**Kick-off: folding hexacopter camera drone**

Survey crews and small film units want steadier pictures than a fixed-lens drone gives, from a camera they already own. We will build them a six-rotor drone with a stabilised camera mount, 1,000 a year.

**Must carry**
- A mirrorless camera of 710 g with lens: body 127 x 94.5 mm, 1/4-20 UNC tripod socket 5.5 mm deep (ISO 1222).
- The customers' 6S packs: 22.2 V, 4 Ah, 140 x 42 x 37 mm, 485 g. Two as standard, with room for a third.

**Targets**
- Take-off mass 5.15 kg with camera and two packs.
- 20 minutes' hover at 480 W.
- 23 N of lift at any rotor. If one rotor stops, the rest must still carry the aircraft down.
- Endless pan, tilt from straight down to 35° up, roll 30° each way.
- With the camera level and a picture 30° high, no part of the undercarriage in view at any heading. Clearing the view may take 10 s.
- 100 mm of free ground under everything that hangs below, for grass.
- Landing at 2 g, with a tenth in hand: 56 N on each side of the undercarriage.
- Inside a 1.5 m circle with propellers turning. With propellers off, it packs into 650 x 500 x 650 mm without tools for the arms.
- Outdoors, -10 to 50 °C, with a shower on the way home.

**Cost:** €2,200 at the works without camera and packs, tooling spread over three years.

**Shop and suppliers:** our own machining, sheet-metal, bonding and electronics assembly. Subcontractors do carbon lay-up, moulding in plastics and rubber, casting, forging, printing, extrusion and finishing. Motors, bearings and radio gear come from catalogues.

## Design

## What the brief asks of the structure

Each rotor pulls 23 N, and each skid takes 56 N. The camera needs an unbroken view, so the undercarriage has to move. The case needs arms that fold.

I place the rotors 460 mm from the centre. Neighbours are then also 460 mm apart, so 440 mm propellers pass with 20 mm between them. The swept circle is 2 x (460 + 220) = 1,360 mm. A 485 mm propeller would fill the permitted circle and save about a tenth of the power. Its blade root would also be bent a tenth harder, and at full thrust it would need 0.5 x 485 / 440 = 0.55 N m, nearly all of the motor's 0.56.

My mass estimate is 5.83 kg, or 57 N, so each rotor lifts 9.5 N in hover. Ideal power is 9.5 x √(9.5 / (2 x 1.225 x 0.152)) = 48 W a rotor, 288 W in all. At an overall efficiency of 0.55, plus 20 W for gimbal and electronics, that is about 545 W.

## Main choices

| Question | Chosen | Rejected | What settles it |
|---|---|---|---|
| Body | two moulded nylon halves | carbon lay-up | hours of handwork per dome against a press cycle; cost |
| Tubes | aluminium, 20 x 0.8 mm | carbon, 1 mm wall | carbon saves about 90 g over 2.2 m of arm and leg tube; cost |
| Arm fold | downward | sideways | lift closes a downward joint; play in a sideways one tilts the rotor |
| Leg drive | lead screw | gearmotor on the pivot | a landing puts 10 N m on the pivot; the screw locks itself |
| Camera cradle | held at both ends | held at one end | one-sided, bearing play grows about six times at the camera |
| Yoke | bent 5 mm plate | milled from block | about 2.6 kg of block for 0.15 kg of yoke; cost |

## Arms that lift holds shut

The fold pin lies 190 mm from the centre and 8 mm below the tube's axis. At full lift the joint carries 23 N x 0.27 m = 6.2 N m. The end faces press together above the pin, up to 20 mm from it, so the 3 mm pin sees about 310 N. In double shear that is 22 MPa.

A threaded sleeve, M26 x 1, keeps the arm from dropping on the ground. Six turns by hand free it, and the arm swings down 87°. The stop for the folded arm has a lever of only a few millimetres, so root and plug are 7075.

The tube is weakest at its two screw holes, 18 mm outboard of the fold. There 5.8 N m on a section modulus of about 180 mm³ gives 32 MPa, even if the plug inside takes nothing. The rotor end rises about 1 mm. In the dome's stub, 22 mm outside and 18.5 mm inside, the stress at the screw holes is 16 MPa even if the metal spigot inside takes nothing.

## Rotors

At 23 N the propeller needs about 0.5 N m at 5,300 rpm; the motor gives 0.56 N m at peak. Hover takes about 0.2 N m against 0.4 rated. At 340 rpm/V on 22.2 V the motor has speed in hand. The propeller sits directly on the bell, with no gear.

The flight board holds each pack to 32 A. From two packs that allows about 18 N on all six rotors, or 23 N on four. With one rotor dead and its opposite shut down, 4 x 23 = 92 N still exceeds the 57 N weight.

## Getting the legs out of the picture

Each leg is 426 mm long and splayed 25.5°. It puts the floor 467 mm below the arm plane. Its tube is in one piece, since a coupling halfway would add 27 g a leg. With the camera level, the video antenna hangs lowest, at 315 mm. At 40° of roll one end of the yoke swings down to about 327 mm, which still leaves 140 mm of free ground.

The legs swing up 64°, to level. A raised skid then lies 168 mm above the lens axis and its ends are 545 mm from the pan axis. The foot's underside appears more than 15° above level.

An M4 screw drives a brass nut in a slotted fork. With the leg down, the slot leans 56° from plumb. A landing gives 56 N x 0.183 m = 10.3 N m, which is 480 N on a lever of 21.5 mm. Only 270 N of it runs along the screw, into thrust bearings rated 0.9 kN static. The cheeks take the rest. Both drives share the cheeks, so the two legs' moments cancel there.

For lifting, the gearmotor's 0.06 N m gives about 124 N at a screw efficiency of 0.23. With the leg level that is 1.5 N m, against roughly 0.4 N m of leg weight. The nut travels 19.5 mm at 3.5 mm/s, so a stroke takes 5.6 s.

## Holding the camera still

Three direct-drive motors turn pan, roll and tilt. Each has a hollow shaft in two 6800 bearings 13 mm apart, so leads run through the axes. A slip ring carries supply and signals across the endless pan.

A hoop surrounds the camera. Its far end runs in an idler bearing whose outer ring floats, so bending tolerance and heat don't load it. The yoke's two seats are faced and bored after bending.

The motors don't hold weight; balance does. The hoop's slots allow 6 mm each way sideways, though toward the tilt motor this camera meets the hoop after about 2 mm. The camera slides 8 mm each way fore and aft. Twelve silicone balls isolate the gimbal from the frame, with a safety pin at each corner.

## Materials and processes at 1,000 a year

| Family | Material | Process | What it asks of the shape |
|---|---|---|---|
| Shells, tub, propellers | PA6-GF30 | injection moulding | drafted bosses, 1.6 mm shell walls |
| Battery tray | PA6-GF30 V0 | injection moulding | windows, ribs |
| Turret and cap | ASA | injection moulding | round, drafted |
| Arm and leg tubes, skids | 7075 | sawn and drilled | square ends, bonded spigots |
| Flat loaded plates | 7075 | laser cut | one thickness each |
| Yoke, hatch | 5052 | laser cut and bent | bend radii |
| Hinge roots and plugs | 7075 | turned, then milled | a round body with flats |
| Motor and gimbal housings, brackets | 6061 | turned or milled | simple set-ups |
| Motor shafts, lead screws, pivot pins | stainless 303 | turned | clip grooves |
| Gimbal covers, camera plate, gearmotor mounts | 6061 | laser cut | one thickness each |
| Gimbal shafts | 7075 | turned | a thin, even wall |
| Deck | phenolic laminate | routed | broached nuts |

Motors' windings and magnets, gearmotors, bearings, encoders, slip ring, dampers and radios are bought.

## Power and leads

Packs slide in from the rear, over a low ramped sill and under a foam pad. One board distributes power and drives all six rotors. Gimbal and legs have separate fuses, so a short there leaves the rotors running.

Each motor lead runs inside its arm and crosses the fold through a 10.5 mm bore, which passes its 10 mm connector. Slack in the tube lets the arm fold.

## Assembly and service

1. Bond the shells; fit hinge roots, turret and tail fittings.
2. Plug the leads into the boards while the deck hangs 60 mm low, then screw it in.
3. Build both leg drives between their cheeks, fit them and the tray to the tub, and screw the tub on. Pin on the legs.
4. Pin on the arms and fit the motors.
5. Hang the gimbal, then balance the camera.

The boards come out from below once the packs are out and tub and deck are unscrewed. A propeller comes off with two screws.

## Check against the brief

| Target | Verdict |
|---|---|
| 5.15 kg | **missed**: about 5.83 kg estimated, the price of nylon and aluminium; 0.68 kg must come off. Carbon tubes give 0.09 kg; the other 0.59 kg has to be found in shells, tub and gimbal, against the €2,200, and a weight list must show whether they can spare it |
| 480 W hover | **missed**: about 545 W; at 5.15 kg, 525 x (5.15 / 5.83)^1.5 + 20 = 456 W |
| 20 minutes | **missed** on two packs: 178 Wh / 545 W = 19.6 min to empty, 15.7 min at 80% discharge. A third pack gives about 21 min on paper. At 456 W, 20 min takes 85% of two packs: will that do for the buyer, or does the third become standard? |
| 23 N a rotor | the arm meets it by calculation, with about 3 x 32 = 96 MPa at the hole's edge against a yield of about 500; the stub has about 3 x 16 = 48 MPa there against little over 100 for damp nylon, but its fatigue at 50 °C has to be worked out; the motor (about 0.5 of its 0.56 N m), the propeller and the dome's bonded seam are **to be tested** |
| One rotor stopped | lift suffices, 92 N against 57 N, but heading can't be held: the four left turn one way on one side and the other way on the other, so any turning moment also tips the aircraft. The flight board must give up heading and bring it down turning; that control has to be worked out, then **tested** |
| Pan, tilt, roll | met with the camera at the middle of its fore-and-aft trim: endless; 120° down to 45° up; 40° each way. At 45° up the eyecup passes the yoke by only 0.8 mm, and more than about 3 mm of rearward trim would cost the 35° target, so the plate's slot must end there or the yoke become deeper |
| Clear view, within 10 s | view met in level hover, just over 15° above level; **missed** once the aircraft leans a few degrees to the side, as it does in wind, which lowers one skid into the picture. The legs must swing up past level; how far the side arms allow, and what lean that covers, has to be worked out. 5.6 s at the motor's nominal speed, **to be tested** under load |
| Ground clearance 100 mm | met: about 140 mm at full roll, 152 mm with the camera level |
| 2 g landing | **to be tested** by a drop: leg tube at 41 MPa (24 N x 0.38 m / 223 mm³; 7075 yields at about 500) and thrust bearings (270 of 900 N) have margin, but 5.83 kg makes it 63 N with the tenth in hand, a third pack 68 N and about 50 MPa, and a landing on one end of the skids also bends the legs fore and aft and twists them; the load on forks, pivots and bonds must be calculated first |
| 1.5 m circle | met: 1.36 m |
| Case | met: about 560 x 430 x 570 mm |
| Camera and packs | met: 42 mm packs in lanes 44 mm from middle to middle, 42.5 mm clear between the ribs, tripod screw 4.5 mm into the 5.5 mm socket; third lane and socket fitted |
| -10 to 50 °C, shower | **to be tested**: lead entries and turret are sealed, but the hatch has vents, which need a rain hood that isn't in the model yet. The boards' heat in the closed dome at 50 °C and the packs' capacity at -10 °C are still to be calculated |
| €2,200 | **not costed**; moulded shells, aluminium tubes and the bent yoke help, but a priced parts list, with tooling spread over 3,000 aircraft, must show it before release |

Weak spots:
- Lift alone would bend a 3.2 mm propeller root to about 120 MPa at full thrust. Spin pulls the blade straight and relieves part of that. Damp PA6-GF30 breaks at little over 100 MPa, so the root is 5 mm thick, in a 6 mm hub. That raises its section modulus from 13 to 29 mm³ and leaves 120 x 13 / 29 = 54 MPa. The extra tapers off as far as 50 mm from the axis, or the 3 mm blade next to the root would be the weak place. It needs a spin test before any flight, long enough to show fatigue in damp blades.
- Packs joined directly would let the fuller one feed the emptier, up to a fire, so the power board has an ideal diode for each pack. A much fuller pack would still carry the load alone, and its 32 A lift only 92 x (32 / 64)^(2/3) = 58 N on four rotors, just the weight. So the flight board limits each pack's current and starts no motor while the packs differ by more than 0.2 V. Assuming 20 mΩ a pack, that puts 32 A on one and 22 A on the other, which still lift 92 x (54 / 64)^(2/3) = 82 N. The diodes let no current back, so a slowing rotor coasts.
- A lens with a much taller view than 30° will see the feet.

The model that follows doesn't yet have the 0.68 kg taken off, legs that swing past level, the hatch's rain hood, or the shorter trim slot or deeper yoke, and release for series waits for all four. Nothing flies before the current limits and the start lock are set up in the flight board and the propeller has passed its spin test.

design.py (build123d, millimetres) builds the pieces and their assembly, and ends with product, the parts list, where each made piece names the folder of its shop programs. Part 1 of 4:

FILE: design.py
import functools
import math

from build123d import *

# Folding hexacopter with a three-axis hoop gimbal. Heights count from the plane of the arm tubes; the nose points to -y.

# ---- Standard sizes
CLEAR = {2: 2.4, 2.5: 2.9, 3: 3.4, 4: 4.5}
PITCH = {1.6: 0.35, 2: 0.4, 2.5: 0.45, 3: 0.5, 4: 0.7}
SINK = {2: 4.5, 3: 6.8}  # ISO 10642 heads
TAPPING_PILOT, TAPPING_CLEAR, BOSS_H = 1.8, 2.6, 7
BEARINGS = {"684": (4, 9, 4), "6800": (10, 19, 5)}
CLIPS = {3.2: (7, 0.6), 4: (9, 0.7)}  # DIN 6799, by groove

# ---- Arms
ROTOR_R, HINGE_R, ARM_COUNT = 460, 190, 6
TUBE_D, TUBE_WALL, SPIGOT_D, SPIGOT_BORE, SPIGOT_L = 20, 0.8, 18.2, 15.4, 25
FOLD, FOLD_DROP, FOLD_PIN, FOLD_PIN_L = 87, 8, 3, 12
KNUCKLE_D, KNUCKLE_L, KNUCKLE_TIP, TONGUE_W, WIRE_BORE = 24.6, 3, 20.8, 5, 10.5  # the bore passes the lead's MT30 socket
KNUCKLE_ROOM, KNUCKLE_FILLET, TONGUE_STOP, THICK_BORE = 4.4, 1.4, 4.3, 12  # the spigots are thick-walled under their screws
TONGUE_BACK, TONGUE_HEEL = 12, 0.6  # the flat that the folded arm stops on, and the end of the taper that lets it swing in
ROOT_L, PLUG_L, SLEEVE_THREAD, SLEEVE_PITCH, THREAD_END = 11, 5.5, 26, 1, -5  # thread M26 x 1
SLEEVE_D, SLEEVE_LIP, SLEEVE_END = 29, 22.6, 8
SLEEVE_GROOVE, SLEEVE_KNURL = (28, -9.2, -8.3), (-7.5, 6.5)  # diameter, from, to; the grip is knurled
ROOT_SCREW_Z, PLUG_SCREW_Z = -20, 18
GRIP_Z, GROMMET_Z = -12, 7.5  # shoulders that the lead's slit rubber bushes snap behind
ARM_TUBE_L, MOTOR_LEAD = 237.5, 5.5  # three 16 AWG ETFE cores of 2.2 in a braid
MT30_D, MT30_SOCKET, MT30_MOUTH, MT30_PLUG = 10, -21, -6.2, 0.8  # the motor's connector, from the end of the tube
ROOT_OUTSIDE = [(SPIGOT_D - 0.8, -ROOT_L - SPIGOT_L), (SPIGOT_D, -ROOT_L - SPIGOT_L + 0.4), (SPIGOT_D, -ROOT_L), (KNUCKLE_D, -ROOT_L), (SLEEVE_THREAD, -ROOT_L + 0.7),
                (SLEEVE_THREAD, THREAD_END - 0.7), (KNUCKLE_D, THREAD_END), (KNUCKLE_D, 0), (KNUCKLE_TIP, KNUCKLE_L)]
ROOT_INSIDE = [(SPIGOT_BORE, -ROOT_L - SPIGOT_L), (SPIGOT_BORE, ROOT_SCREW_Z - 4), (THICK_BORE, ROOT_SCREW_Z - 3), (THICK_BORE, GRIP_Z), (WIRE_BORE, GRIP_Z), (WIRE_BORE, KNUCKLE_L)]
PLUG_OUTSIDE = [(KNUCKLE_TIP, -KNUCKLE_L), (KNUCKLE_D, TONGUE_HEEL), (KNUCKLE_D, PLUG_L), (SPIGOT_D, PLUG_L), (SPIGOT_D, PLUG_L + SPIGOT_L - 0.4), (SPIGOT_D - 0.8, PLUG_L + SPIGOT_L)]
PLUG_INSIDE = [(WIRE_BORE + 2.5, -KNUCKLE_L), (WIRE_BORE, 2 - KNUCKLE_L), (WIRE_BORE, GROMMET_Z), (THICK_BORE, GROMMET_Z), (THICK_BORE, PLUG_SCREW_Z + 3), (SPIGOT_BORE, PLUG_SCREW_Z + 4),
               (SPIGOT_BORE, PLUG_L + SPIGOT_L)]  # the lead bends over the flared mouth
SLEEVE_OUTSIDE = [(SLEEVE_D - 1, -ROOT_L), (SLEEVE_D, -ROOT_L + 0.5), (SLEEVE_D, SLEEVE_END - 1), (SLEEVE_D - 2, SLEEVE_END)]
SLEEVE_INSIDE = [(SLEEVE_THREAD, -ROOT_L), (SLEEVE_THREAD, -3), (SLEEVE_THREAD - SLEEVE_PITCH, -3), (SLEEVE_THREAD - SLEEVE_PITCH, PLUG_L), (SLEEVE_LIP, PLUG_L), (SLEEVE_LIP, SLEEVE_END)]

# ---- Motor mounts, from the rotor's axis
FRAME_T, FRAME_D, FRAME_BORE, EAR_R, EAR_CIRCLE = 5, 49, 42, 3.5, 49
PRONG_END, PRONG_GAP, CLAMP_W, CLAMP_SCREW_Y, CLAMP_X = -54, 20.4, 33, 13.3, (-32, -49)
CLAMP_L, CLAMP_FOOT, CLAMP_ARCH = 7, 8, 24.6
CLAMP_SLIT = 0.6  # under one foot of each cap: one screw holds the frame, the other draws the clamp shut on the tube
CLAMP_PIN, CLAMP_PIN_L, CLAMP_PIN_HOLE = 2, 4, 2.1  # a dowel in each saddle enters the tube and sets the motor upright
MOTOR_PLATE_T, MOTOR_CIRCLE = 2, 25  # four M3 on a 25 circle, as usual on motors of this size

# ---- Rotor motors, from the underside of the base
MOTOR_D, FOOT_D, FOOT_T, HUB_D, HUB_TOP, STATOR_SEAT = 47, 32, 4, 13, 22, 10
STATOR_D, STATOR_L, STATOR_SLOTS, RING_Z, RING_L, RING_BORE = 40, 8, 18, 9.5, 11, 44.4
BELL_Z, BELL_TOP, BELL_FLAT, SPOKES, SPOKE_W, WINDOW = 23.5, 29.5, 24, 10, 3, (11.5, 20.6)
SHAFT_D, SHAFT_COLLAR, CLIP_GROOVE, END_PLAY = 4, 5.4, 3.2, 0.1
SLIP = 0.02  # journals slide into their bearings and sit in retaining compound, so that no press force passes the balls
BASE_OUTSIDE = [(FOOT_D - 0.6, 0), (FOOT_D, 0.3), (FOOT_D, FOOT_T - 0.5), (FOOT_D - 1, FOOT_T), (15, FOOT_T), (15, STATOR_SEAT), (HUB_D - 0.04, STATOR_SEAT), (HUB_D - 0.04, HUB_TOP - 0.3), (HUB_D - 0.64, HUB_TOP)]
BASE_INSIDE = [(9.6, 0), (9, 0.3), (9, 4), (7.8, 4), (7.8, HUB_TOP - 4), (9, HUB_TOP - 4), (9, HUB_TOP - 0.3), (9.6, HUB_TOP)]
BELL_OUTSIDE = [(RING_BORE - 0.64, 19), (RING_BORE - 0.04, 19.3), (RING_BORE - 0.04, RING_Z + RING_L), (MOTOR_D, RING_Z + RING_L), (MOTOR_D, BELL_Z), (BELL_FLAT, BELL_TOP)]
BELL_INSIDE = [(42, 19), (42, 21.5), (22, BELL_Z), (SHAFT_D, BELL_Z), (SHAFT_D, BELL_TOP)]
SHAFT_OUTSIDE = [(3.4, -2.2), (SHAFT_D - SLIP, -1.9), (SHAFT_D - SLIP, -END_PLAY - 0.65), (CLIP_GROOVE, -END_PLAY - 0.65), (CLIP_GROOVE, -END_PLAY), (SHAFT_D - SLIP, -END_PLAY),
                 (SHAFT_D - SLIP, HUB_TOP), (SHAFT_COLLAR, HUB_TOP),
                 (SHAFT_COLLAR, BELL_Z), (SHAFT_D + 0.03, BELL_Z), (SHAFT_D + 0.03, BELL_TOP - 0.5), (SHAFT_D - 0.05, BELL_TOP - 0.2), (SHAFT_D - 0.05, 34.7), (3.35, 35)]

# ---- Propellers, 17 x 5.8 inch: 4 mm pilot and two M3 12 apart
PROP_R, PROP_HUB_D, PROP_HUB_T, PROP_SCREWS, PROP_WASHER_D, PROP_WASHER_T, BLADE_EDGE, CAMBER = 220, 24, 6, 12, 20, 1.5, 0.9, 0.035
BLADE = [(8, 16, 5, 0), (15, 14, 5, 0), (22, 15, 5, 6), (30, 23, 4.2, 14), (39, 32, 3.4, 19), (50, 37, 2.7, 20), (65, 38, 2.5, 19), (85, 37, 2.3, 15.5), (110, 34, 2.1, 12),
         (135, 30, 1.9, 10), (160, 26, 1.6, 8.5), (182, 22, 1.4, 7.5), (199, 19, 1.2, 6.5), (210, 17, 1.1, 6), (216, 14, 1, 6), (PROP_R, 9, 1, 6)]  # radius, chord, thickness, angle
PROP_PILOT, PROP_ANGLES = SHAFT_D + 0.1, (83, 157, 36, 96, 151, 31)

# ---- Dome
DOME_A, DOME_B, DOME_UP, DOME_DOWN, BELLY, WALL = 110, 148, 43, 75, -21, 1.6  # half axes of the ovals above and below
CORNER_R = 1  # inside the corners where moulded walls meet; hidden outsides have one wall more
STUB_D, STUB_BORE, STUB_END, STUB_STRAIGHT, STUB_FLARE, STUB_BLEND = 22, 18.5, HINGE_R - ROOT_L, 165, 9, 16
LAP_H, LAP_FOOT, LAP_GAP, LAP_T, LAP_CLEAR = 4, -16, (0.1, 0.8), 1.5, 34  # the joggle that the shells are bonded on ends this far from each arm
STUB_ROOTS = (88, 106)  # where the flare ends inside the dome: side stubs, slanted stubs
OPENING = (128, 182, -7, 12)  # width, length, middle and corner of the belly's opening
DECK_SCREWS = [(x, y) for x in (-69, 69) for y in (-62, 62)] + [(-25, -104), (25, -104)]
TAIL_LAMP, TAIL_SWITCH, TAIL_USB, PANEL_D, PANEL_PITCH, SWITCH_HOLE = (0, 124), (30, 113), (-30, 113), 12, 0.75, (19.2, 12.9)  # thread M12 x 0.75
TURRET_Y, TURRET_Z, TURRET_H, TURRET_D, TURRET_SCREW_R, GNSS_Z = -76, 26, 60, (56, 57.2), 18, 54
TURRET_OUTSIDE, WELL_D, TURRET_HOLE = [(TURRET_D[0], 0), (TURRET_D[1], TURRET_H)], TURRET_D[0] + 0.3, 14
TURRET_SCREW_ANGLES, GNSS_D, GNSS_KEY, GNSS_KEY_Y = (90, 220, 320), 54.5, (3, 1.8), -27  # uneven screws and a key turn the compass to the nose
CAP_D, CAP_H, CAP_SKIRT, CAP_CORNER_R = 64, 14.5, 5, 3  # the corner inside

# ---- Tub: height, half width, nose, front corner, tail, tail corner radius
TUB = [(BELLY, 87, 138, 75, 93, 20), (-31, 78, 134, 81, 92.5, 14), (-41, 74, 130, 84, 92, 10), (-51, 71.7, 126, 85, 91.5, 8), (-61, 70.2, 122, 85, 91, 7), (-71, 69, 118, 85, 90.5, 7), (-80, 68, 114.4, 84, 90, 7)]
TUB_FLOOR, TUB_EDGE, TUB_CORNER, TUB_LUG = TUB[-1][0], 4, 18, 5
TUB_SCREWS = [(0, -133), (-33, -126.5), (33, -126.5)] + [(x, y) for x in (-78.3, 78.3) for y in (-50, 45, 72)]
CHANNEL_W, CHANNEL_TOP, DOOR_W, DOOR_LEAN, SILL = 43, -68, 134.4, 3, -67
POSTS, POST_L, POST_BOSS = [(x, y) for y in (-82, 82) for x in (-56, 56)], 25, -72
GIMBAL_SOCKET, SOCKET_HOLE = (-30, -78), (10.9, 7.7)
ANTENNA_AT, ANTENNA_TILT, SMA_HOLE, SMA_L = (68.9, 32, -72), 6.5, 6.5, 6  # square to the tub's wall
RADIO_Y, DECK_SLOT, DECK_SLOT_Y, PAD_Y, PAD_W = 50, (84, 17), -83, -2, 12  # a finger reaches the plugs through the slot
TRAY_Z, TRAY_T, LANE, RAIL_H, PACK = CHANNEL_TOP + WALL, 2, 44, 10, (42, 140, 37)
LANE_RIB_H, BAY_FRONT, BUFFER_T, PACK_SILL, SILL_RAMP = 1.5, -73, 4, 1, 30  # room for packs 1 wider, and 139 to 141 long
TRAY_WINDOW_W, TRAY_WINDOW_R, TRAY_WINDOWS = 29, 3, ((-46, 46), (0, 20), (46, 46))  # middle and length of the windows in each lane
PULL_TAB = (12, -52)  # from the middle of its pack, and height
HATCH_T, HATCH_AXIS, HATCH_CURL, HATCH_STRIP, HATCH_LUG, HATCH_PIN_HOLE, LATCH_Y = 1, (94.1, -70.5), 1.1, 98, (49.3, 57), 2, 101
DECK_T, DECK_OUTLINE = 2, [(45, -112), (73, -80), (73, 78), (63, 88), (15, 88), (15, 109)]
GATE_RELIEFS, GATE_RELIEF_D = [(side * (OPENING[0] / 2 + 1), OPENING[2]) for side in (1, -1)], 5.5  # room for the lower shell's gate marks

# ---- Boards
BOARD_T, STANDOFF_L, BOBBIN_L = 1.6, 10, 12
POWER_BOARD, POWER_MID, POWER_CORNER, POWER_HOLES = (122, 172), -4, 14, [(x, y) for y in (-69, 73) for x in (-22, 22)] + [(-56.5, 73.5), (56.5, 73.5)]  # a standoff each side of each battery socket
SOCKET_Y, FLIGHT_BOARD, BOBBINS = 76.5, (50, 50), [(x, y) for y in (-20, 20) for x in (-20, 20)]
GIMBAL_BOARD, GIMBAL_MID, GIMBAL_HOLES, GIMBAL_BOARD_Z = (50.6, 52), 10, [(x, y) for y in (-9, 29) for x in (-22.3, 22.3)], -11
BRIDGES = [(57, 0), (57, 50), (-57, 50), (-57, 0), (-57, -50), (57, -50)]  # where each motor's lead is plugged into the power board
LEG_PLUG_X, RADIO_PLUG_X, RIBBON_Y, RIBBON_PLUG_Y, SWITCH_PLUG, TAIL_PLUGS = 6, 30, -34, -19.3, (10.8, 77), 11
XT60_PITCH, XT60_HOLE, PHASE_PITCH, MR30_PITCH, MR30_HOLE = 7.2, 4.5, 14, 3.5, 1.9
MR30, MR30_PLUG = (5.3, 12, 9), 7  # the socket on the board, and how far its plug stands out
DIODE, DIODE_Y = (14, 9, 2.5), 65  # an ideal diode for each pack, so that none feeds another
DECK_Z = BELLY - DECK_T
POWER_Z = BELLY + STANDOFF_L
FLIGHT_Z = POWER_Z + BOARD_T + BOBBIN_L

# ---- Legs and retracts
PIVOT_X, PIVOT_Z, SPLAY, RETRACT, LEG_L = 81, -68, 25.5, 64, 426
LEVER, LEAD_D, LEAD_PITCH, LEAD_END, LEAD_THREAD_Z = 12, 4, 0.7, 88, 24.3
LEVER_LEAN = 56  # with the leg down the fork's slot lies this far inboard of plumb, so that the cheeks take most of a landing
SCREW_Z = PIVOT_Z - LEVER
NUT_DOWN, NUT_UP = (PIVOT_X + LEVER * math.tan(math.radians(angle - LEVER_LEAN)) for angle in (0, RETRACT))
NUT_TRAVEL = NUT_UP - NUT_DOWN
BLOCK_X, BLOCK_L, BLOCK_W, BLOCK_LOW, WING_W, WING_T, WING_SCREW_Y = 33, 21, 16, -9.5, 42, 4, 16.5
WING_EDGE = 0.6  # leads the wings into the tub's channel and clears its round corners
THRUST, THRUST_Z, BLOCK_WEB = (4, 9, 4), 12, 2  # F4-9M thrust ball bearings, C0 0.9 kN, one each side of the block's web: a landing pulls with 270 N
LEAD_CLIP_Z = THRUST_Z + 2 * THRUST[2] + BLOCK_WEB + 0.05
BLOCK_SCREWS, BLOCK_SCREW_Z, MOUNT_T, MOUNT_SCREWS, GEARMOTOR_SCREWS = (9, 17), -6.8, 1.5, (4.8, 8.4), 9
CHEEK_T, FORK_T, FORK_Y, PIVOT_D, TRUNNION_D, NUT_D = 2, 2.5, 11.2, 5, 5, 9  # the fork has 0.4 of end play on its washers
CHEEK_END, CHEEK_SLOT_R = 92, 2  # the web round the slot's end bears a landing on one end of the skids
SOCKET_TOP, SOCKET_END, SOCKET_D, FORK_SCREWS, FORK_HOLE = 24, 46, 25, (28, 42), 3.2
TEE_TOP, TEE_END = 14, 11
SKID_D, SKID_L, SKID_BORE, FOOT = 16, 388, 16.2, (30, 37, 31)  # foot: diameter, length, depth of its hole
LEG_TUBE_L = LEG_L - TEE_TOP - SOCKET_END
ARM_Z = FOOT[0] / 2 + LEG_L * math.cos(math.radians(SPLAY)) - PIVOT_Z
LEAD_OUTSIDE = [(6.4, 2), (7, 2.3), (7, THRUST_Z), (LEAD_D - SLIP, THRUST_Z), (LEAD_D - SLIP, LEAD_CLIP_Z), (CLIP_GROOVE, LEAD_CLIP_Z), (CLIP_GROOVE, LEAD_CLIP_Z + 0.65),
                (LEAD_D - SLIP, LEAD_CLIP_Z + 0.65), (LEAD_D - SLIP, LEAD_END - BLOCK_X - 0.5), (3, LEAD_END - BLOCK_X)]
LEAD_INSIDE, SET_SCREW_Z, KEY_HOLE = [(3.02, 2), (3.02, 9.3), (2.9, 9.3), (2.9, 9.5), (0, 10.4)], 5.5, 2
NUT_HALF = [(NUT_D, 7.8), (TRUNNION_D - 0.1, 7.8), (TRUNNION_D - 0.1, 14), (TRUNNION_D - 0.7, 14.3)]
NUT_OUTSIDE = [(d, -z) for d, z in NUT_HALF[::-1]] + NUT_HALF
PIVOT_SPAN = 2 * (FORK_Y + FORK_T) + 0.3
PIVOT_OUTSIDE = [(7.4, -1.5), (8, -1.2), (8, 0), (PIVOT_D - 0.04, 0), (PIVOT_D - 0.04, PIVOT_SPAN), (4, PIVOT_SPAN), (4, PIVOT_SPAN + 0.8), (PIVOT_D - 0.04, PIVOT_SPAN + 0.8), (PIVOT_D - 0.04, PIVOT_SPAN + 1.7), (4.3, PIVOT_SPAN + 2)]
SOCKET_OUTSIDE = [(SPIGOT_D - 0.8, -SOCKET_END - SPIGOT_L), (SPIGOT_D, -SOCKET_END - SPIGOT_L + 0.4), (SPIGOT_D, -SOCKET_END), (SOCKET_D - 3, -SOCKET_END), (SOCKET_D, -SOCKET_END + 1.5), (SOCKET_D, -SOCKET_TOP - 1), (SOCKET_D - 2, -SOCKET_TOP)]
SOCKET_INSIDE = [(SPIGOT_BORE, -SOCKET_END - SPIGOT_L), (SPIGOT_BORE, -SOCKET_END), (13, -SOCKET_END + 1), (13, -SOCKET_TOP)]
TEE_OUTSIDE = [(TUBE_D - 4, -TEE_END), (TUBE_D, -TEE_END + 2), (TUBE_D, TEE_TOP), (SPIGOT_D, TEE_TOP), (SPIGOT_D, TEE_TOP + SPIGOT_L - 0.4), (SPIGOT_D - 0.8, TEE_TOP + SPIGOT_L)]
TEE_INSIDE = [(0, TEE_TOP - 2), (15.5, TEE_TOP - 2), (15.5, TEE_TOP + SPIGOT_L)]

# ---- Gimbal suspension
PLATE_T, PLATE_Z, RAIL_Z = 2, -92, TUB_FLOOR - POST_L
CLUSTER, CLUSTER_R, DAMPER_NECK, SAFETY_HOLE = (85, 95), 10.5, 7, 6.5
SAFETY_OUTSIDE = [(8, -21), (9, -20.5), (9, -19), (4, -19), (4, 0), (3, 0), (3, 6.6), (2.2, 7)]

# ---- Gimbal motors, from the mounting face of the base
AXIS_D, PITCH_D, AXIS_L, AXIS_PILOT, AXIS_HEAD = 54, 40, 28, 26, 14
BASE_CIRCLE, PITCH_CIRCLE, BELL_CIRCLE = 38, 31, 26
BASE_L, STEP_L, AXIS_STATOR_Z, AXIS_HUB, AXIS_HUB_END, BELL_FLOOR, SKIRT = 5, 9.5, 12, 22, 22, 24, 1.5
STOP_Z, LEAD_SLOT, LEAD_SLOT_Z, PHASE_HOLE_R, HOLLOW = 7.3, 4.4, 3.5, 15, 6.6
STOP_DEPTH, STOP_HOLE = 7, 1.98
ROLL, PITCH_RANGE = 40, (-120, 45)
AXIS_BASE_INSIDE = [(23, -2), (23, 4), (19.6, 4), (19, 4.3), (19, 9), (17, 9), (17, 17), (19, 17), (19, AXIS_HUB_END - 0.3), (19.6, AXIS_HUB_END)]
AXIS_SHAFT_OUTSIDE = [(8.2, -2.5), (8.8, -2.2), (8.8, 0), (10 - SLIP, 0.6), (10 - SLIP, BELL_FLOOR), (10.03, BELL_FLOOR + 0.3), (10.03, AXIS_L), (AXIS_HEAD - 0.05, AXIS_L), (AXIS_HEAD - 0.05, AXIS_L + 1.5), (AXIS_HEAD - 1, AXIS_L + 2)]
AXIS_SHAFT_INSIDE = [(HOLLOW, -2.5), (HOLLOW, AXIS_L + 2)]
AXIS_THREAD, AXIS_THREAD_L = dict(d=10, pitch=0.75), 4.5
SPACER_OUTSIDE, SPACER_INSIDE = [(12.8, 0), (12.8, BELL_FLOOR - AXIS_HUB_END)], [(10.1, 0), (10.1, BELL_FLOOR - AXIS_HUB_END)]

# ---- Gimbal links
YAW_Z, GIMBAL_Y, GIMBAL_Z = PLATE_Z - AXIS_L, -38, -237
ROLL_X = 7  # the roll axis lies this far toward the pitch motor from the middle of the gimbal's width, on the cradle's centre of mass
YAW_ARM, YAW_ARM_H, LINK_WALL, LINK_FLOOR, COVER_T = [(28, -28), (28, 62), (22, 86)], 24, 1.8, 3, 2
YAW_COVER_SCREWS = [(-8, -24), (8, -24), (-24, 56), (24, 56)]
UPRIGHT_Y, UPRIGHT_W, UPRIGHT_D, UPRIGHT_HEAD = 58, 32, 26, 7
UPRIGHT_H = YAW_Z - LINK_FLOOR - GIMBAL_Z
UPRIGHT_SCREWS, UPRIGHT_COVER_SCREWS, UPRIGHT_PORT = [(x, y) for y in (6, 20) for x in (-11, 11)], [(-12.6, 82), (12.6, 82), (-22, -8), (22, -8)], UPRIGHT_H - 15
YOKE_T, YOKE_BEND, YOKE_BEAM, YOKE_ARM, YOKE_RIGHT, YOKE_LEFT, YOKE_HOLE = 5, 12, 42, 30, 101, -93, 3.2  # bent from plate
YOKE_BACK = UPRIGHT_Y - AXIS_L - GIMBAL_Y
YOKE_SKIM, YOKE_SEAT, YOKE_PILOT = 0.5, PITCH_D + 1, AXIS_PILOT - 0.05  # both seats are faced and bored after bending
CAP_X, IDLER_X = YOKE_RIGHT - YOKE_SKIM + YOKE_T, YOKE_LEFT - YOKE_T + YOKE_SKIM
CAP_OUTSIDE = [(AXIS_PILOT - 0.7, -2), (AXIS_PILOT - 0.1, -1.7), (AXIS_PILOT - 0.1, 0), (PITCH_D, 0), (PITCH_D, 3.2), (PITCH_D - 1.6, 4)]
CAP_INSIDE = [(22, -2), (22, 2), (0, 2)]
IDLER_OUTSIDE = [(AXIS_PILOT - 0.7, -4), (AXIS_PILOT - 0.1, -3.7), (AXIS_PILOT - 0.1, 0), (PITCH_D, 0), (PITCH_D, 11.2), (PITCH_D - 1.6, 12)]
IDLER_INSIDE = [(19.6, -4), (19.02, -3.7), (19.02, 2.5), (17, 2.5), (17, 10), (0, 10)]  # the outer ring floats in its seat
AXLE_SEAT, TRIPOD_CLEAR = 7, 6.6
AXLE_OUTSIDE = [(AXLE_SEAT - 0.65, -3.5), (AXLE_SEAT - 0.05, -3.2), (AXLE_SEAT - 0.05, 0), (12.5, 0), (12.5, 4), (10, 4), (10, 9.7), (9.4, 10)]
HOOP_W, HOOP_T, HOOP_RIGHT, HOOP_LEFT, HOOP_TOP, HOOP_BOTTOM = 20, 4, YOKE_RIGHT - AXIS_L, -90, 61, -48
HOOP = [(HOOP_LEFT, -28, 20), (-73, HOOP_BOTTOM, 16), (62, HOOP_BOTTOM, 10), (HOOP_RIGHT, -36, 10), (HOOP_RIGHT, 33, 24), (53, HOOP_TOP, 24), (-58, HOOP_TOP, 34), (HOOP_LEFT, 20, 30)]  # corners and radii
LENS_X, SEAT_T, SEAT_SCREWS, STALK, TRIPOD_D, GYRO_X = 17, 4, (-14, 46), (-36, -38), 6.35, -25  # 1/4-20 UNC tripod screw
TRIPOD_REACH, TRIPOD_SOCKET = 4.5, 5.5  # ISO 1222: how far the screw stands out of the plate; depth of the camera's socket
TRIPOD_L = SEAT_T + TRIPOD_REACH
TRIPOD_Y, TRIM_X, TRIM_Y = 18, 6, 8  # to balance it, the plate slides sideways on the hoop and the camera fore and aft on the plate, each way
HOOP_NOTCH, HOOP_NOTCH_W = 3, 2 * TRIM_X + 12  # room for the tripod screw's head
SHOE_Y, CAMERA_H, HDMI_AT, CONVERTER_AT, CONVERTER = 5, 94.5, (45, 4, 22), (39, 20), (28, 16, 4.5)  # micro HDMI socket on the camera, converter under its plate
SEAT_Z = HOOP_BOTTOM + HOOP_T
CAMERA_Z, CAMERA_FRONT = SEAT_Z + SEAT_T, -19.5
TRANSMITTER, TRANSMITTER_TOP, SMA = (60, 20, 75), -162, (6.35, 0.706)  # SMA: 1/4-36 UNS
TRANSMITTER_SCREWS = (15, 55)  # below its top

UP = (Align.CENTER, Align.CENTER, Align.MIN)
DOWN = (Align.CENTER, Align.CENTER, Align.MAX)


def polar(radius, angle):
    return radius * math.cos(math.radians(angle)), radius * math.sin(math.radians(angle))


def around(diameter, count=4, start=45):
    return [polar(diameter / 2, start + 360 * k / count) for k in range(count)]


def both_sides(points):
    """A closed outline from its right half."""
    return [*points, *[(-x, y) for x, y in points[::-1] if x]]


def half_section(outside, inside=()):
    """Half the section of a turned piece, from diameters and heights."""
    points = [*outside, *(inside[::-1] if inside else [])]
    if not inside or inside[-1][1] < outside[-1][1]:
        points.insert(len(outside), (0, outside[-1][1]))
    if not inside or inside[0][1] > outside[0][1]:
        points.append((0, outside[0][1]))
    return Face(Wire.make_polygon([(d / 2, 0, z) for d, z in points]))


def corners(sketch):
    """The vertices at which a sketch's outline has a kink."""
    def kinked(vertex):
        at = Vector(vertex)
        ways = [e.tangent_at(t) for e in sketch.edges() for t in (0, 1) if (e @ t - at).length < 1e-4]
        return len(ways) == 2 and abs(ways[0].dot(ways[1])) < 0.999
    return [v for v in sketch.vertices() if kinked(v)]


def nearest(sketch, x, y):
    return sketch.vertices().sort_by_distance((x, y, 0))[0]


def rod(start, end, d):
    start, end = Vector(start), Vector(end)
    return Solid.make_cylinder(d / 2, (end - start).length, Plane(start, z_dir=end - start))


def pin(x, y, z0, z1, d, draft=1.0):
    """A drafted boss or core pin: d across at z0, narrower toward z1."""
    height = abs(z1 - z0)
    return Solid.make_cone(d / 2, d / 2 - height * math.tan(math.radians(draft)), height, Plane((x, y, z0), z_dir=(0, 0, z1 - z0)))


def rib(x, y, z0, z1, width, length, draft=0.6, turn=0):
    """A drafted block: width by length at z0, narrower toward z1."""
    less = 2 * abs(z1 - z0) * math.tan(math.radians(draft))
    return Solid.make_loft([Pos(x, y, z) * Rot(0, 0, turn) * Wire.make_rect(width - s, length - s) for z, s in ((z0, 0), (z1, less))], True)


# ---- Dome
def oval(height, inset=0.0):
    ball = Solid.make_sphere(100).rotate(Axis.Z, 30)
    return ball.transform_geometry(Matrix([[(DOME_A - inset) / 100, 0, 0, 0], [0, (DOME_B - inset) / 100, 0, 0], [0, 0, (height - inset) / 100, 0], [0, 0, 0, 1]]))


@functools.cache
def hull(side, hollow=False):
    """The upper (1) or lower (-1) oval with its six flared stubs blended in; hollow: the room inside it."""
    inset, radius, end = (WALL, STUB_BORE / 2, STUB_END + 2) if hollow else (0, STUB_D / 2, STUB_END)
    height = DOME_UP if side > 0 else DOME_DOWN
    with BuildPart() as body:
        add(oval(height, inset))
        for k in range(ARM_COUNT):
            root = STUB_ROOTS[k % 3 > 0]
            with BuildSketch(Plane((0, 0, 0), (*polar(1, 60 * k), 0), (*polar(side, 60 * k + 90), 0))):
                with BuildLine():
                    TangentArc((STUB_STRAIGHT, radius), (root, radius + STUB_FLARE), tangent=(-1, 0))
                    Polyline((root, radius + STUB_FLARE), (root, 0), (end, 0), (end, radius), (STUB_STRAIGHT, radius))
                make_face()
            revolve(axis=Axis((0, 0, 0), (*polar(1, 60 * k), 0)))
        fillet([e for e in body.edges().filter_by(GeomType.BSPLINE) if e.length < 150 and 95 < (e @ 0.5).length < 150 and abs((e @ 0.5).Z) < 25], STUB_BLEND + inset)
    return body.part


def stub_screw_holes(side):
    return [pin(*polar(HINGE_R + ROOT_SCREW_Z, 60 * k), side * 12, side * 8, CLEAR[2.5]) for k in range(ARM_COUNT)]


def turret_screws():
    return [polar(TURRET_SCREW_R, angle) for angle in TURRET_SCREW_ANGLES]


def turret_floor_holes():
    return [pin(x, TURRET_Y + y, TURRET_Z, TURRET_Z - WALL, TAPPING_CLEAR) for x, y in turret_screws()]


def round_foot(solid, radius):
    """A solid with the edge of its lowest face rounded."""
    with BuildPart() as body:
        add(solid)
        fillet(body.faces().sort_by(Axis.Z)[0].edges(), radius)
    return body.part


def room_round(room, obstacle):
    """The room inside a moulding, less what stands into it, with the corner between them rounded."""
    with BuildPart() as left:
        add(room)
        add(obstacle, mode=Mode.SUBTRACT)
        fillet(left.edges(Select.NEW), CORNER_R)
    return left.part


def turret_well():
    return round_foot(pin(0, TURRET_Y, 50, TURRET_Z, WELL_D + 0.85), CORNER_R)


def well_boss():
    return round_foot(pin(0, TURRET_Y, 50, TURRET_Z - WALL, WELL_D + 2 * WALL + 1.4, 1.5), CORNER_R + WALL)


@functools.cache
def upper_room():
    return room_round(hull(1, True), well_boss())


@functools.cache
def lower_room():
    return round_foot(hull(-1, True).split(Plane.XY.offset(BELLY + WALL)), CORNER_R)


def turret_bead():
    return pin(0, TURRET_Y, 20, 50, WELL_D + 8, 3) & Pos(0, 0, 2.2) * oval(DOME_UP)


@functools.cache
def make_upper_shell():
    with BuildPart() as shell:
        add(hull(1).split(Plane.XY))
        add(upper_room(), mode=Mode.SUBTRACT)
        add(turret_bead() - oval(DOME_UP, WALL / 2 + 0.3))
        add(turret_well(), mode=Mode.SUBTRACT)
        add([rod((0, TURRET_Y, 0), (0, TURRET_Y, 50), TURRET_HOLE), *turret_floor_holes(), *stub_screw_holes(1)], mode=Mode.SUBTRACT)
    return shell.part


def belly_bosses():
    return [pin(x, y, BELLY + WALL, BELLY + WALL + BOSS_H, 5.6) for x, y in DECK_SCREWS + TUB_SCREWS]


def screw_pilots():
    return [pin(x, y, BELLY, BELLY + WALL + BOSS_H, TAPPING_PILOT + 0.06, 0.5) for x, y in DECK_SCREWS + TUB_SCREWS]


def belly_holes():
    with BuildSketch(Plane.XY.offset(BELLY)) as opening:
        with Locations((0, OPENING[2])):
            RectangleRounded(OPENING[0], OPENING[1], OPENING[3])
        with Locations(TAIL_LAMP, TAIL_USB):
            Circle(PANEL_D / 2 + 0.15)
        with Locations(TAIL_SWITCH):
            Rectangle(*SWITCH_HOLE)
        with Locations((0, LATCH_Y)):
            Circle(4.5)
    return [Solid.extrude(face, (0, 0, WALL)) for face in opening.sketch.faces()]


def oval_band(*rows):
    """A loft through ellipses, each given by its height and how far it lies inside the dome's rim."""
    return Solid.make_loft([Pos(0, 0, z) * Rot(0, 0, 90) * Wire.make_ellipse(DOME_B - inset, DOME_A - inset) for z, inset in rows], True)


@functools.cache
def joggle():
    """Six tongues on the lower shell that stand inside the upper one."""
    with BuildPart() as tongues:
        add(oval(DOME_DOWN, WALL / 2) & rib(0, 0, LAP_FOOT, 0, 400, 400))
        add(oval_band((0, WALL + LAP_GAP[0]), (LAP_H, WALL + LAP_GAP[1])))
        add(oval_band((LAP_FOOT - 1, WALL + LAP_T + 0.3), (LAP_H + 1, WALL + LAP_T)), mode=Mode.SUBTRACT)
        add([rib(0, 0, LAP_H + 1, LAP_FOOT - 1, 400, 2 * LAP_CLEAR, 1, 60 * k) for k in range(ARM_COUNT // 2)], mode=Mode.SUBTRACT)
    return tongues.solids()


@functools.cache
def make_lower_shell():
    with BuildPart() as shell:
        add(hull(-1))
        split(bisect_by=Plane.XY.offset(BELLY))
        add(lower_room(), mode=Mode.SUBTRACT)
        split(bisect_by=Plane.XY, keep=Keep.BOTTOM)
        add([*belly_bosses(), *joggle()])
        add([*belly_holes(), *screw_pilots(), *stub_screw_holes(-1)], mode=Mode.SUBTRACT)
    return shell.part


def turret_holes():
    return [rod((0, 0, 0), (0, 0, WALL), TURRET_HOLE), *[pin(x, y, 0, 9, TAPPING_PILOT + 0.06, 0.5) for x, y in turret_screws()]]


def turret_body():
    return round_foot(turned(TURRET_OUTSIDE), CORNER_R + WALL)


def make_turret():
    low, high = TURRET_D
    room = turned([(low - 3.6, WALL), (high - 3.7, GNSS_Z), (high - 2.5, GNSS_Z), (high - 2.4, TURRET_H)])  # ledge for the satellite receiver
    with BuildPart() as turret:
        add(turret_body())
        add(round_foot(room, CORNER_R), mode=Mode.SUBTRACT)
        add([pin(x, y, WALL, 9, 5.6) for x, y in turret_screws()])
        add(rib(0, GNSS_KEY_Y, GNSS_Z, TURRET_H - 1, *GNSS_KEY, 1))
        add(turret_holes(), mode=Mode.SUBTRACT)
    return turret.part


def make_turret_cap():
    r, seat = CAP_D / 2, TURRET_D[1] / 2
    with BuildPart() as cap:
        with BuildSketch(Plane.XZ) as section:
            with BuildLine():
                Polyline((seat + 1.3, -CAP_SKIRT), (seat + 0.15, -CAP_SKIRT), (seat + 0.05, 0), (seat - 0.7, 0), (seat - 0.8, 4))
                TangentArc((2, CAP_H - 2), (seat - 0.8, 4), tangent=(1, 0))
                Polyline((2, CAP_H - 2), (0, CAP_H - 2), (0, CAP_H), (2, CAP_H))
                TangentArc((2, CAP_H), (r - 2.5, 6), tangent=(1, 0))
                RadiusArc((r - 2.5, 6), (r, 0), 8.5)
                RadiusArc((r, 0), (seat + 1.3, -CAP_SKIRT), 8)
            make_face()
            fillet(nearest(section, seat, 4), CAP_CORNER_R)
        revolve(axis=Axis.Z)
    return cap.part


# ---- Tub, tray, hatch and deck
def tub_section(z, half, nose, corner, tail, radius, inset=0.0, flare=1.0):
    half, nose, corner, tail = half - inset * flare, nose - inset * 1.08, corner - inset * 0.5, tail - inset
    with BuildSketch(Plane.XY.offset(z)) as section:
        with BuildLine():
            ThreePointArc((-half, -corner), (0, -nose), (half, -corner))
            Polyline((half, -corner), (half, tail), (-half, tail), (-half, -corner))
        make_face()
        fillet(section.vertices().group_by(Axis.Y)[-1], radius - inset)
        fillet(section.vertices().group_by(Axis.Y)[0], TUB_CORNER - inset)
    return section.sketch.face()


@functools.cache
def tub_body(inset=0.0):
    flares = (1.5, 1.18, 1.05, 1, 1, 1, 1)
    with BuildPart() as body:
        loft([tub_section(*row, inset, flare) for row, flare in zip(TUB, flares)])
        if inset:
            split(bisect_by=Plane.XY.offset(TUB_FLOOR + inset))
        fillet(body.faces().sort_by(Axis.Z)[0].edges(), TUB_EDGE - inset)
    return body.part


def channel(grown=0.0):
    """The retracts' channel across the tub's floor, grown so far into its wall."""
    with BuildPart() as room:
        add(rib(0, 0, TUB_FLOOR - 1, CHANNEL_TOP + grown, 200, CHANNEL_W + 0.5 + 2 * grown, 1))
        fillet(room.faces().sort_by(Axis.Z)[-1].edges().filter_by(Axis.X), CORNER_R + grown)
    return room.part


def wing_screws():
    return [(side * (BLOCK_X + BLOCK_L / 2), y) for side in (1, -1) for y in (-WING_SCREW_Y, WING_SCREW_Y)]


def door_width(z):
    return DOOR_W + 2 * (z - SILL) * math.tan(math.radians(DOOR_LEAN))


def tub_doorway():
    return rib(0, 100, BELLY + 1, SILL, door_width(BELLY + 1), 44, DOOR_LEAN)


def wire_notches():
    return [rib(0, side * CHANNEL_W / 2, TRAY_Z, CHANNEL_TOP - 4.5, 12, 9, 3) for side in (1, -1)]


def tub_holes():
    return [*[pin(x, y, BELLY - TUB_LUG, BELLY, TAPPING_CLEAR) for x, y in TUB_SCREWS], *[pin(x, y, TUB_FLOOR, POST_BOSS, CLEAR[3] + 0.2) for x, y in POSTS],
            *[pin(x, y, CHANNEL_TOP, TRAY_Z, CLEAR[3]) for x, y in wing_screws()], rib(*GIMBAL_SOCKET, TUB_FLOOR, TUB_FLOOR + WALL, *SOCKET_HOLE),
            *wire_notches()]


@functools.cache
def tub_moulding():
    y, z = HATCH_AXIS
    with BuildPart() as tub:
        add(tub_body())
        add(room_round(tub_body(WALL), channel(WALL)), mode=Mode.SUBTRACT)
        inside = tub_body(WALL / 2)
        add([pin(x, y, -50, BELLY, 9, 1) & inside for x, y in TUB_SCREWS])  # lugs of the rim screws
        add([pin(x, y, TUB_FLOOR + WALL / 2, POST_BOSS, 8) for x, y in POSTS])
        add(channel(), mode=Mode.SUBTRACT)
        add([pin(x, y, -50, BELLY - TUB_LUG, 5.4, 0.6) for x, y in TUB_SCREWS], mode=Mode.SUBTRACT)
        add(tub_doorway(), mode=Mode.SUBTRACT)
        for x in (HATCH_LUG[0], -HATCH_LUG[1]):  # hinge lugs with a step that the open hatch lies on
            with BuildSketch(Plane.YZ.offset(x)):
                Polygon((89.6, z - 3.2), (y + 9, z - 2), (y + 9, z + HATCH_CURL), (y + 3.3, z + HATCH_CURL), (y + 3.2, SILL), (89.6, SILL), align=None)
            extrude(amount=HATCH_LUG[1] - HATCH_LUG[0])
        add(tub_holes(), mode=Mode.SUBTRACT)
    return tub.part


def antenna_seats():
    """Where the rod antennas sit on the tub; x points out of the wall."""
    x, y, z = ANTENNA_AT
    return [Pos(side * x, y, z) * Rot(0, 0, 90 - 90 * side) * Rot(0, ANTENNA_TILT, 0) for side in (1, -1)]


def make_tub():
    y, z = HATCH_AXIS
    with BuildPart() as tub:
        add(tub_moulding())
        add([rod((-60, y, z), (60, y, z), HATCH_PIN_HOLE), *[seat * rod((-4, 0, 0), (2, 0, 0), SMA_HOLE) for seat in antenna_seats()]], mode=Mode.SUBTRACT)
    return tub.part


def tray_holes():
    with BuildPart() as windows:
        with BuildSketch(Plane.XY.offset(TRAY_Z)):
            for y, length in TRAY_WINDOWS:
                with Locations((0, y)), GridLocations(LANE, 0, 3, 1):
                    RectangleRounded(TRAY_WINDOW_W, length, TRAY_WINDOW_R)
        extrude(amount=TRAY_T, taper=1)
    return [*windows.solids(), *[pin(x, y, POST_BOSS, POST_BOSS + TRAY_T, CLEAR[3]) for x, y in POSTS]]


def make_tray():
    # Three lanes for packs, in flame-retardant nylon that grows like the tub and doesn't creep under the post screws
    top, half = TRAY_Z + TRAY_T, 1.5 * LANE + 0.8
    with BuildPart() as tray:
        with BuildSketch(Plane.XY.offset(TRAY_Z)):
            Polygon(*both_sides([(42, BAY_FRONT - 2), (50, -90), (58, -90), (half - 3, -86), (half, BAY_FRONT - 3), (half, 76), (half - 3, 88), (58, 90)]), align=None)
        extrude(amount=TRAY_T)
        add([rib(x * LANE, 0, top, top + RAIL_H, 1.5, -2 * BAY_FRONT + 2) for x in (-1.5, 1.5)])
        add([rib(x * LANE, 0, top, top + LANE_RIB_H, 1.5, -2 * BAY_FRONT + 2) for x in (-0.5, 0.5)])  # low: they pass under the packs' round edges
        add(rib(0, BAY_FRONT - 0.75, top, top + RAIL_H, 3 * LANE, 1.5))
        add([rib(x, PACK[1] / 2 + 2.3, top, top + PACK_SILL, 30, 4.4, 90 - SILL_RAMP) for x in (-LANE, 0, LANE)])  # ramped sills that the packs drop behind
        add([pin(x, y, TRAY_Z, POST_BOSS, 10.6, 2) for x, y in POSTS])
        add([*[pin(x, y, top, POST_BOSS + TRAY_T, 7.2, 2) for x, y in POSTS], *[pin(x, y, TRAY_Z, TRAY_Z + 0.85, 7, 3) for x, y in wing_screws()], *tray_holes()], mode=Mode.SUBTRACT)
    return tray.part


HATCH_TOP, HATCH_LOW, HATCH_TAB, HATCH_TAB_L, HATCH_BEND, CURL_ANGLE = DECK_Z - HATCH_AXIS[1], 5.5, 24, 13, 1, 270  # from the hinge

HATCH_VENTS = [(x, 24) for x in range(-48, 49, 12)]


def hatch_panel():
    bend = HATCH_TOP - HATCH_T - HATCH_BEND
    edge = [(door_width(HATCH_AXIS[1] + z) / 2 - 0.7, z) for z in (HATCH_LOW, bend - 1)]
    with BuildSketch() as panel:
        Polygon(*both_sides([(HATCH_STRIP / 2, 0), (HATCH_STRIP / 2, HATCH_LOW), *edge, (HATCH_TAB / 2, bend - 1), (HATCH_TAB / 2, bend)]), align=None)
        fillet([v for v in panel.vertices() if abs(v.X) > HATCH_STRIP / 2], 2)
        with Locations(*HATCH_VENTS):
            SlotOverall(20, 3, rotation=90, mode=Mode.SUBTRACT)
    return panel.sketch


def make_hatch():
    inner, outer = HATCH_CURL, HATCH_CURL + HATCH_T
    bend = HATCH_TOP - HATCH_T - HATCH_BEND
    with BuildPart() as hatch:
        extrude(Plane.XZ.offset(inner) * hatch_panel(), HATCH_T, dir=(0, -1, 0))
        revolve(Face(Wire.make_polygon([(x * HATCH_STRIP / 2, y, 0) for x, y in ((-1, -inner), (1, -inner), (1, -outer), (-1, -outer))])), Axis.X, CURL_ANGLE)
        revolve(Face(Wire.make_polygon([(x * HATCH_TAB / 2, y, bend) for x, y in ((-1, -inner), (1, -inner), (1, -outer), (-1, -outer))])), Axis((0, HATCH_BEND - inner, bend), (-1, 0, 0)), 90)
        with BuildSketch(Plane.XY.offset(HATCH_TOP - HATCH_T)):
            with Locations((0, HATCH_BEND - inner)):
                Rectangle(HATCH_TAB, HATCH_TAB_L, align=(Align.CENTER, Align.MIN))
            with Locations((0, LATCH_Y - HATCH_AXIS[0])):
                Circle(CLEAR[3] / 2, mode=Mode.SUBTRACT)
        extrude(amount=HATCH_T)
    return hatch.part


BROACH_HOLE = 4.2


def make_deck():
    with BuildPart() as deck:
        with BuildSketch() as outline:
            Polygon(*both_sides(DECK_OUTLINE), align=None)
            fillet(outline.vertices(), 4)
            with Locations(*[(x, y) for x in (-42, 42) for y in (-38, 34)], (0, 34)):
                RectangleRounded(32, 54, 8, mode=Mode.SUBTRACT)
            with Locations(*[(x, SOCKET_Y) for x in (-LANE, 0, LANE)]):
                RectangleRounded(17, 10.4, 2.5, mode=Mode.SUBTRACT)
            with Locations((0, DECK_SLOT_Y)):
                RectangleRounded(*DECK_SLOT, 4, mode=Mode.SUBTRACT)
            with Locations(*DECK_SCREWS):
                Circle(TAPPING_CLEAR / 2, mode=Mode.SUBTRACT)
            with Locations(*POWER_HOLES, (0, LATCH_Y)):
                Circle(BROACH_HOLE / 2, mode=Mode.SUBTRACT)
            with Locations(*GATE_RELIEFS):
                Circle(GATE_RELIEF_D / 2, mode=Mode.SUBTRACT)
        extrude(amount=DECK_T)
    return deck.part


def make_power_board():
    with BuildPart() as board:
        with BuildSketch() as outline:
            with Locations((0, POWER_MID)):
                Rectangle(*POWER_BOARD)
            chamfer(outline.vertices().group_by(Axis.Y)[0], POWER_CORNER)
            chamfer(outline.vertices().group_by(Axis.Y)[-1], POWER_CORNER / 2)
            with Locations(*POWER_HOLES, *BOBBINS):
                Circle(1.6, mode=Mode.SUBTRACT)
            with Locations(*[(x, SOCKET_Y) for x in (-LANE, 0, LANE)]), GridLocations(XT60_PITCH, 0, 2, 1):
                Circle(XT60_HOLE / 2, mode=Mode.SUBTRACT)
            with Locations(*BRIDGES), GridLocations(0, MR30_PITCH, 1, 3):
                Circle(MR30_HOLE / 2, mode=Mode.SUBTRACT)
        extrude(amount=BOARD_T)
    return board.part


def make_flight_board():
    with BuildPart() as board:
        with BuildSketch() as outline:
            Rectangle(*FLIGHT_BOARD)
            chamfer(outline.vertices(), 2)
            with Locations(*BOBBINS):
                Circle(1.6, mode=Mode.SUBTRACT)
        extrude(amount=BOARD_T)
    return board.part


def make_gimbal_board():
    with BuildPart() as board:
        with BuildSketch() as outline:
            with Locations((0, GIMBAL_MID)):
                Rectangle(*GIMBAL_BOARD)
            chamfer(outline.vertices(), 2)
            with Locations(*GIMBAL_HOLES):
                Circle(1.1, mode=Mode.SUBTRACT)
            Circle(2.05, mode=Mode.SUBTRACT)
        extrude(amount=BOARD_T)
    return board.part


# ---- Arms. In the hinge's pieces z runs outward along the arm and x points down.
def knuckle_room(z0, z1, half):
    """What is milled away round the pivot, on both sides beyond half."""
    edge = FOLD_DROP - KNUCKLE_ROOM
    with BuildSketch(Plane.XY.offset(z0)) as room:
        with Locations((edge + 10, half + 10), (edge + 10, -half - 10)):
            RectangleRounded(20, 20, KNUCKLE_FILLET)
    return [Solid.extrude(face, (0, 0, z1 - z0)) for face in room.sketch.faces()]


def slot_floor(x):
    """The height of the floor of the root's slot: the flat back of the plug's tongue, folded."""
    return (x - FOLD_DROP) / math.tan(math.radians(FOLD)) - (TONGUE_BACK - FOLD_DROP) / math.sin(math.radians(FOLD))


def make_hinge_root():
    edge = FOLD_DROP - KNUCKLE_L
    with BuildPart() as root:
        revolve(half_section(ROOT_OUTSIDE, ROOT_INSIDE), Axis.Z)
        with Locations((edge, 0, 0)):
            Box(30, 30, KNUCKLE_L, align=(Align.MAX, Align.CENTER, Align.MIN), mode=Mode.SUBTRACT)
        with BuildSketch(Plane.XZ):  # the lugs are round about the pin, where they pass the plug's fillets
            with Locations((FOLD_DROP, 0)):
                Rectangle(KNUCKLE_L, KNUCKLE_L, align=(Align.MAX, Align.MIN))
                Circle(KNUCKLE_L, mode=Mode.SUBTRACT)
        extrude(amount=15, both=True, mode=Mode.SUBTRACT)
        with BuildSketch(Plane.XZ):  # the slot's floor slopes, so that the tongue lies on it when the arm is folded
            Polygon((0, slot_floor(0)), (20, slot_floor(20)), (20, 6), (0, 6), align=None)
        extrude(amount=(TONGUE_W + 0.1) / 2, both=True, mode=Mode.SUBTRACT)
        add(knuckle_room(-TONGUE_STOP, KNUCKLE_L, FOLD_PIN_L / 2), mode=Mode.SUBTRACT)
        add([rod((FOLD_DROP, -15, 0), (FOLD_DROP, 15, 0), FOLD_PIN - 0.02), rod((-15, 0, ROOT_SCREW_Z), (15, 0, ROOT_SCREW_Z), 2.5)], mode=Mode.SUBTRACT)
    return root.part


def make_hinge_plug():
    edge = FOLD_DROP - KNUCKLE_L
    with BuildPart() as plug:
        revolve(half_section(PLUG_OUTSIDE, PLUG_INSIDE), Axis.Z)
        with Locations((edge, 0, 0)):
            Box(30, 30, KNUCKLE_L, align=(Align.MAX, Align.CENTER, Align.MAX), mode=Mode.SUBTRACT)
        split(bisect_by=Plane.YZ.offset(TONGUE_BACK), keep=Keep.BOTTOM)
        add(knuckle_room(-KNUCKLE_L, TONGUE_STOP, TONGUE_W / 2), mode=Mode.SUBTRACT)
        add([rod((FOLD_DROP, -15, 0), (FOLD_DROP, 15, 0), FOLD_PIN + 0.03), rod((-15, 0, PLUG_SCREW_Z), (15, 0, PLUG_SCREW_Z), 2.5)], mode=Mode.SUBTRACT)
    return plug.part


def make_lock_sleeve():
    with BuildPart() as sleeve:
        revolve(half_section(SLEEVE_OUTSIDE, SLEEVE_INSIDE), Axis.Z)
        add(ring(SLEEVE_GROOVE[0], SLEEVE_D + 1, *SLEEVE_GROOVE[1:]), mode=Mode.SUBTRACT)
    return sleeve.part


def tube(d, length, hole_at, through=False):
    with BuildPart() as piece:
        with BuildSketch():
            Circle(d / 2)
            Circle(d / 2 - TUBE_WALL, mode=Mode.SUBTRACT)
        extrude(amount=length)
        add(rod((-d * through, 0, hole_at), (d, 0, hole_at), CLEAR[2.5]), mode=Mode.SUBTRACT)
    return piece.part


CLAMP_PIN_AT = [ROTOR_R + x - HINGE_R - PLUG_L for x in CLAMP_X]  # along the arm tube


def make_arm_tube():
    with BuildPart() as arm:
        add(tube(TUBE_D, ARM_TUBE_L, PLUG_SCREW_Z - PLUG_L, True))
        add([rod((0, 0, z), (TUBE_D, 0, z), CLAMP_PIN_HOLE) for z in CLAMP_PIN_AT], mode=Mode.SUBTRACT)
    return arm.part


def clamp_screws():
    return [(x, y) for x in CLAMP_X for y in (-CLAMP_SCREW_Y, CLAMP_SCREW_Y)]


def make_motor_frame():
    with BuildPart() as frame:
        with BuildSketch(Plane.XY.offset(-FRAME_T / 2)) as outline:
            Circle(FRAME_D / 2)
            Rectangle(-PRONG_END, CLAMP_W, align=(Align.MAX, Align.CENTER))
            with Locations(*around(EAR_CIRCLE)):
                Circle(EAR_R)
            fillet([v for v in corners(outline) if v.X > PRONG_END + 1], 2.2)
            Circle(FRAME_BORE / 2, mode=Mode.SUBTRACT)
            Rectangle(-PRONG_END + 1, PRONG_GAP, align=(Align.MAX, Align.CENTER), mode=Mode.SUBTRACT)
            fillet(corners(outline), 1.5)
            with Locations(*around(EAR_CIRCLE)):
                Circle(2.5 / 2, mode=Mode.SUBTRACT)
            with Locations(*clamp_screws()):
                Circle(CLEAR[2.5] / 2, mode=Mode.SUBTRACT)
        extrude(amount=FRAME_T)
    return frame.part


def clamp_half(hole, slit=0.0):
    with BuildPart() as clamp:
        with BuildSketch(Plane.YZ) as outline:
            Circle(CLAMP_ARCH / 2)
            Rectangle(CLAMP_W, 2 * CLAMP_FOOT)
            split(bisect_by=Plane.XZ.offset(-FRAME_T / 2), keep=Keep.BOTTOM)
            Rectangle(CLAMP_W, FRAME_T + 2 * slit, align=(Align.MIN, Align.CENTER), mode=Mode.SUBTRACT)
            fillet([v for v in corners(outline) if abs(v.X) < CLAMP_SCREW_Y and v.Y > FRAME_T], 2.1)
            Circle(TUBE_D / 2, mode=Mode.SUBTRACT)
        extrude(amount=CLAMP_L / 2, both=True)
        with Locations((0, CLAMP_SCREW_Y, CLAMP_FOOT), (0, -CLAMP_SCREW_Y, CLAMP_FOOT)):
            Hole(hole / 2)
    return clamp.part


def make_clamp_cap():
    return clamp_half(CLEAR[2.5], CLAMP_SLIT)


def make_clamp_saddle():
    with BuildPart() as saddle:
        add(clamp_half(2.5))
        add(rod((0, 0, 0), (0, 0, CLAMP_ARCH), STOP_HOLE), mode=Mode.SUBTRACT)
    return saddle.part


def make_motor_plate():
    with BuildPart() as plate:
        with BuildSketch() as outline:
            side = EAR_CIRCLE / math.sqrt(2) + 2 * EAR_R
            RectangleRounded(side, side, EAR_R)
            with PolarLocations(side / 2 + 17, 4):
                Circle(21, mode=Mode.SUBTRACT)
            Circle(5, mode=Mode.SUBTRACT)
            with Locations(*around(EAR_CIRCLE)):
                Circle(CLEAR[2.5] / 2, mode=Mode.SUBTRACT)
            with Locations(*around(MOTOR_CIRCLE)):
                Circle(CLEAR[3] / 2, mode=Mode.SUBTRACT)
        extrude(amount=MOTOR_PLATE_T)
    return plate.part
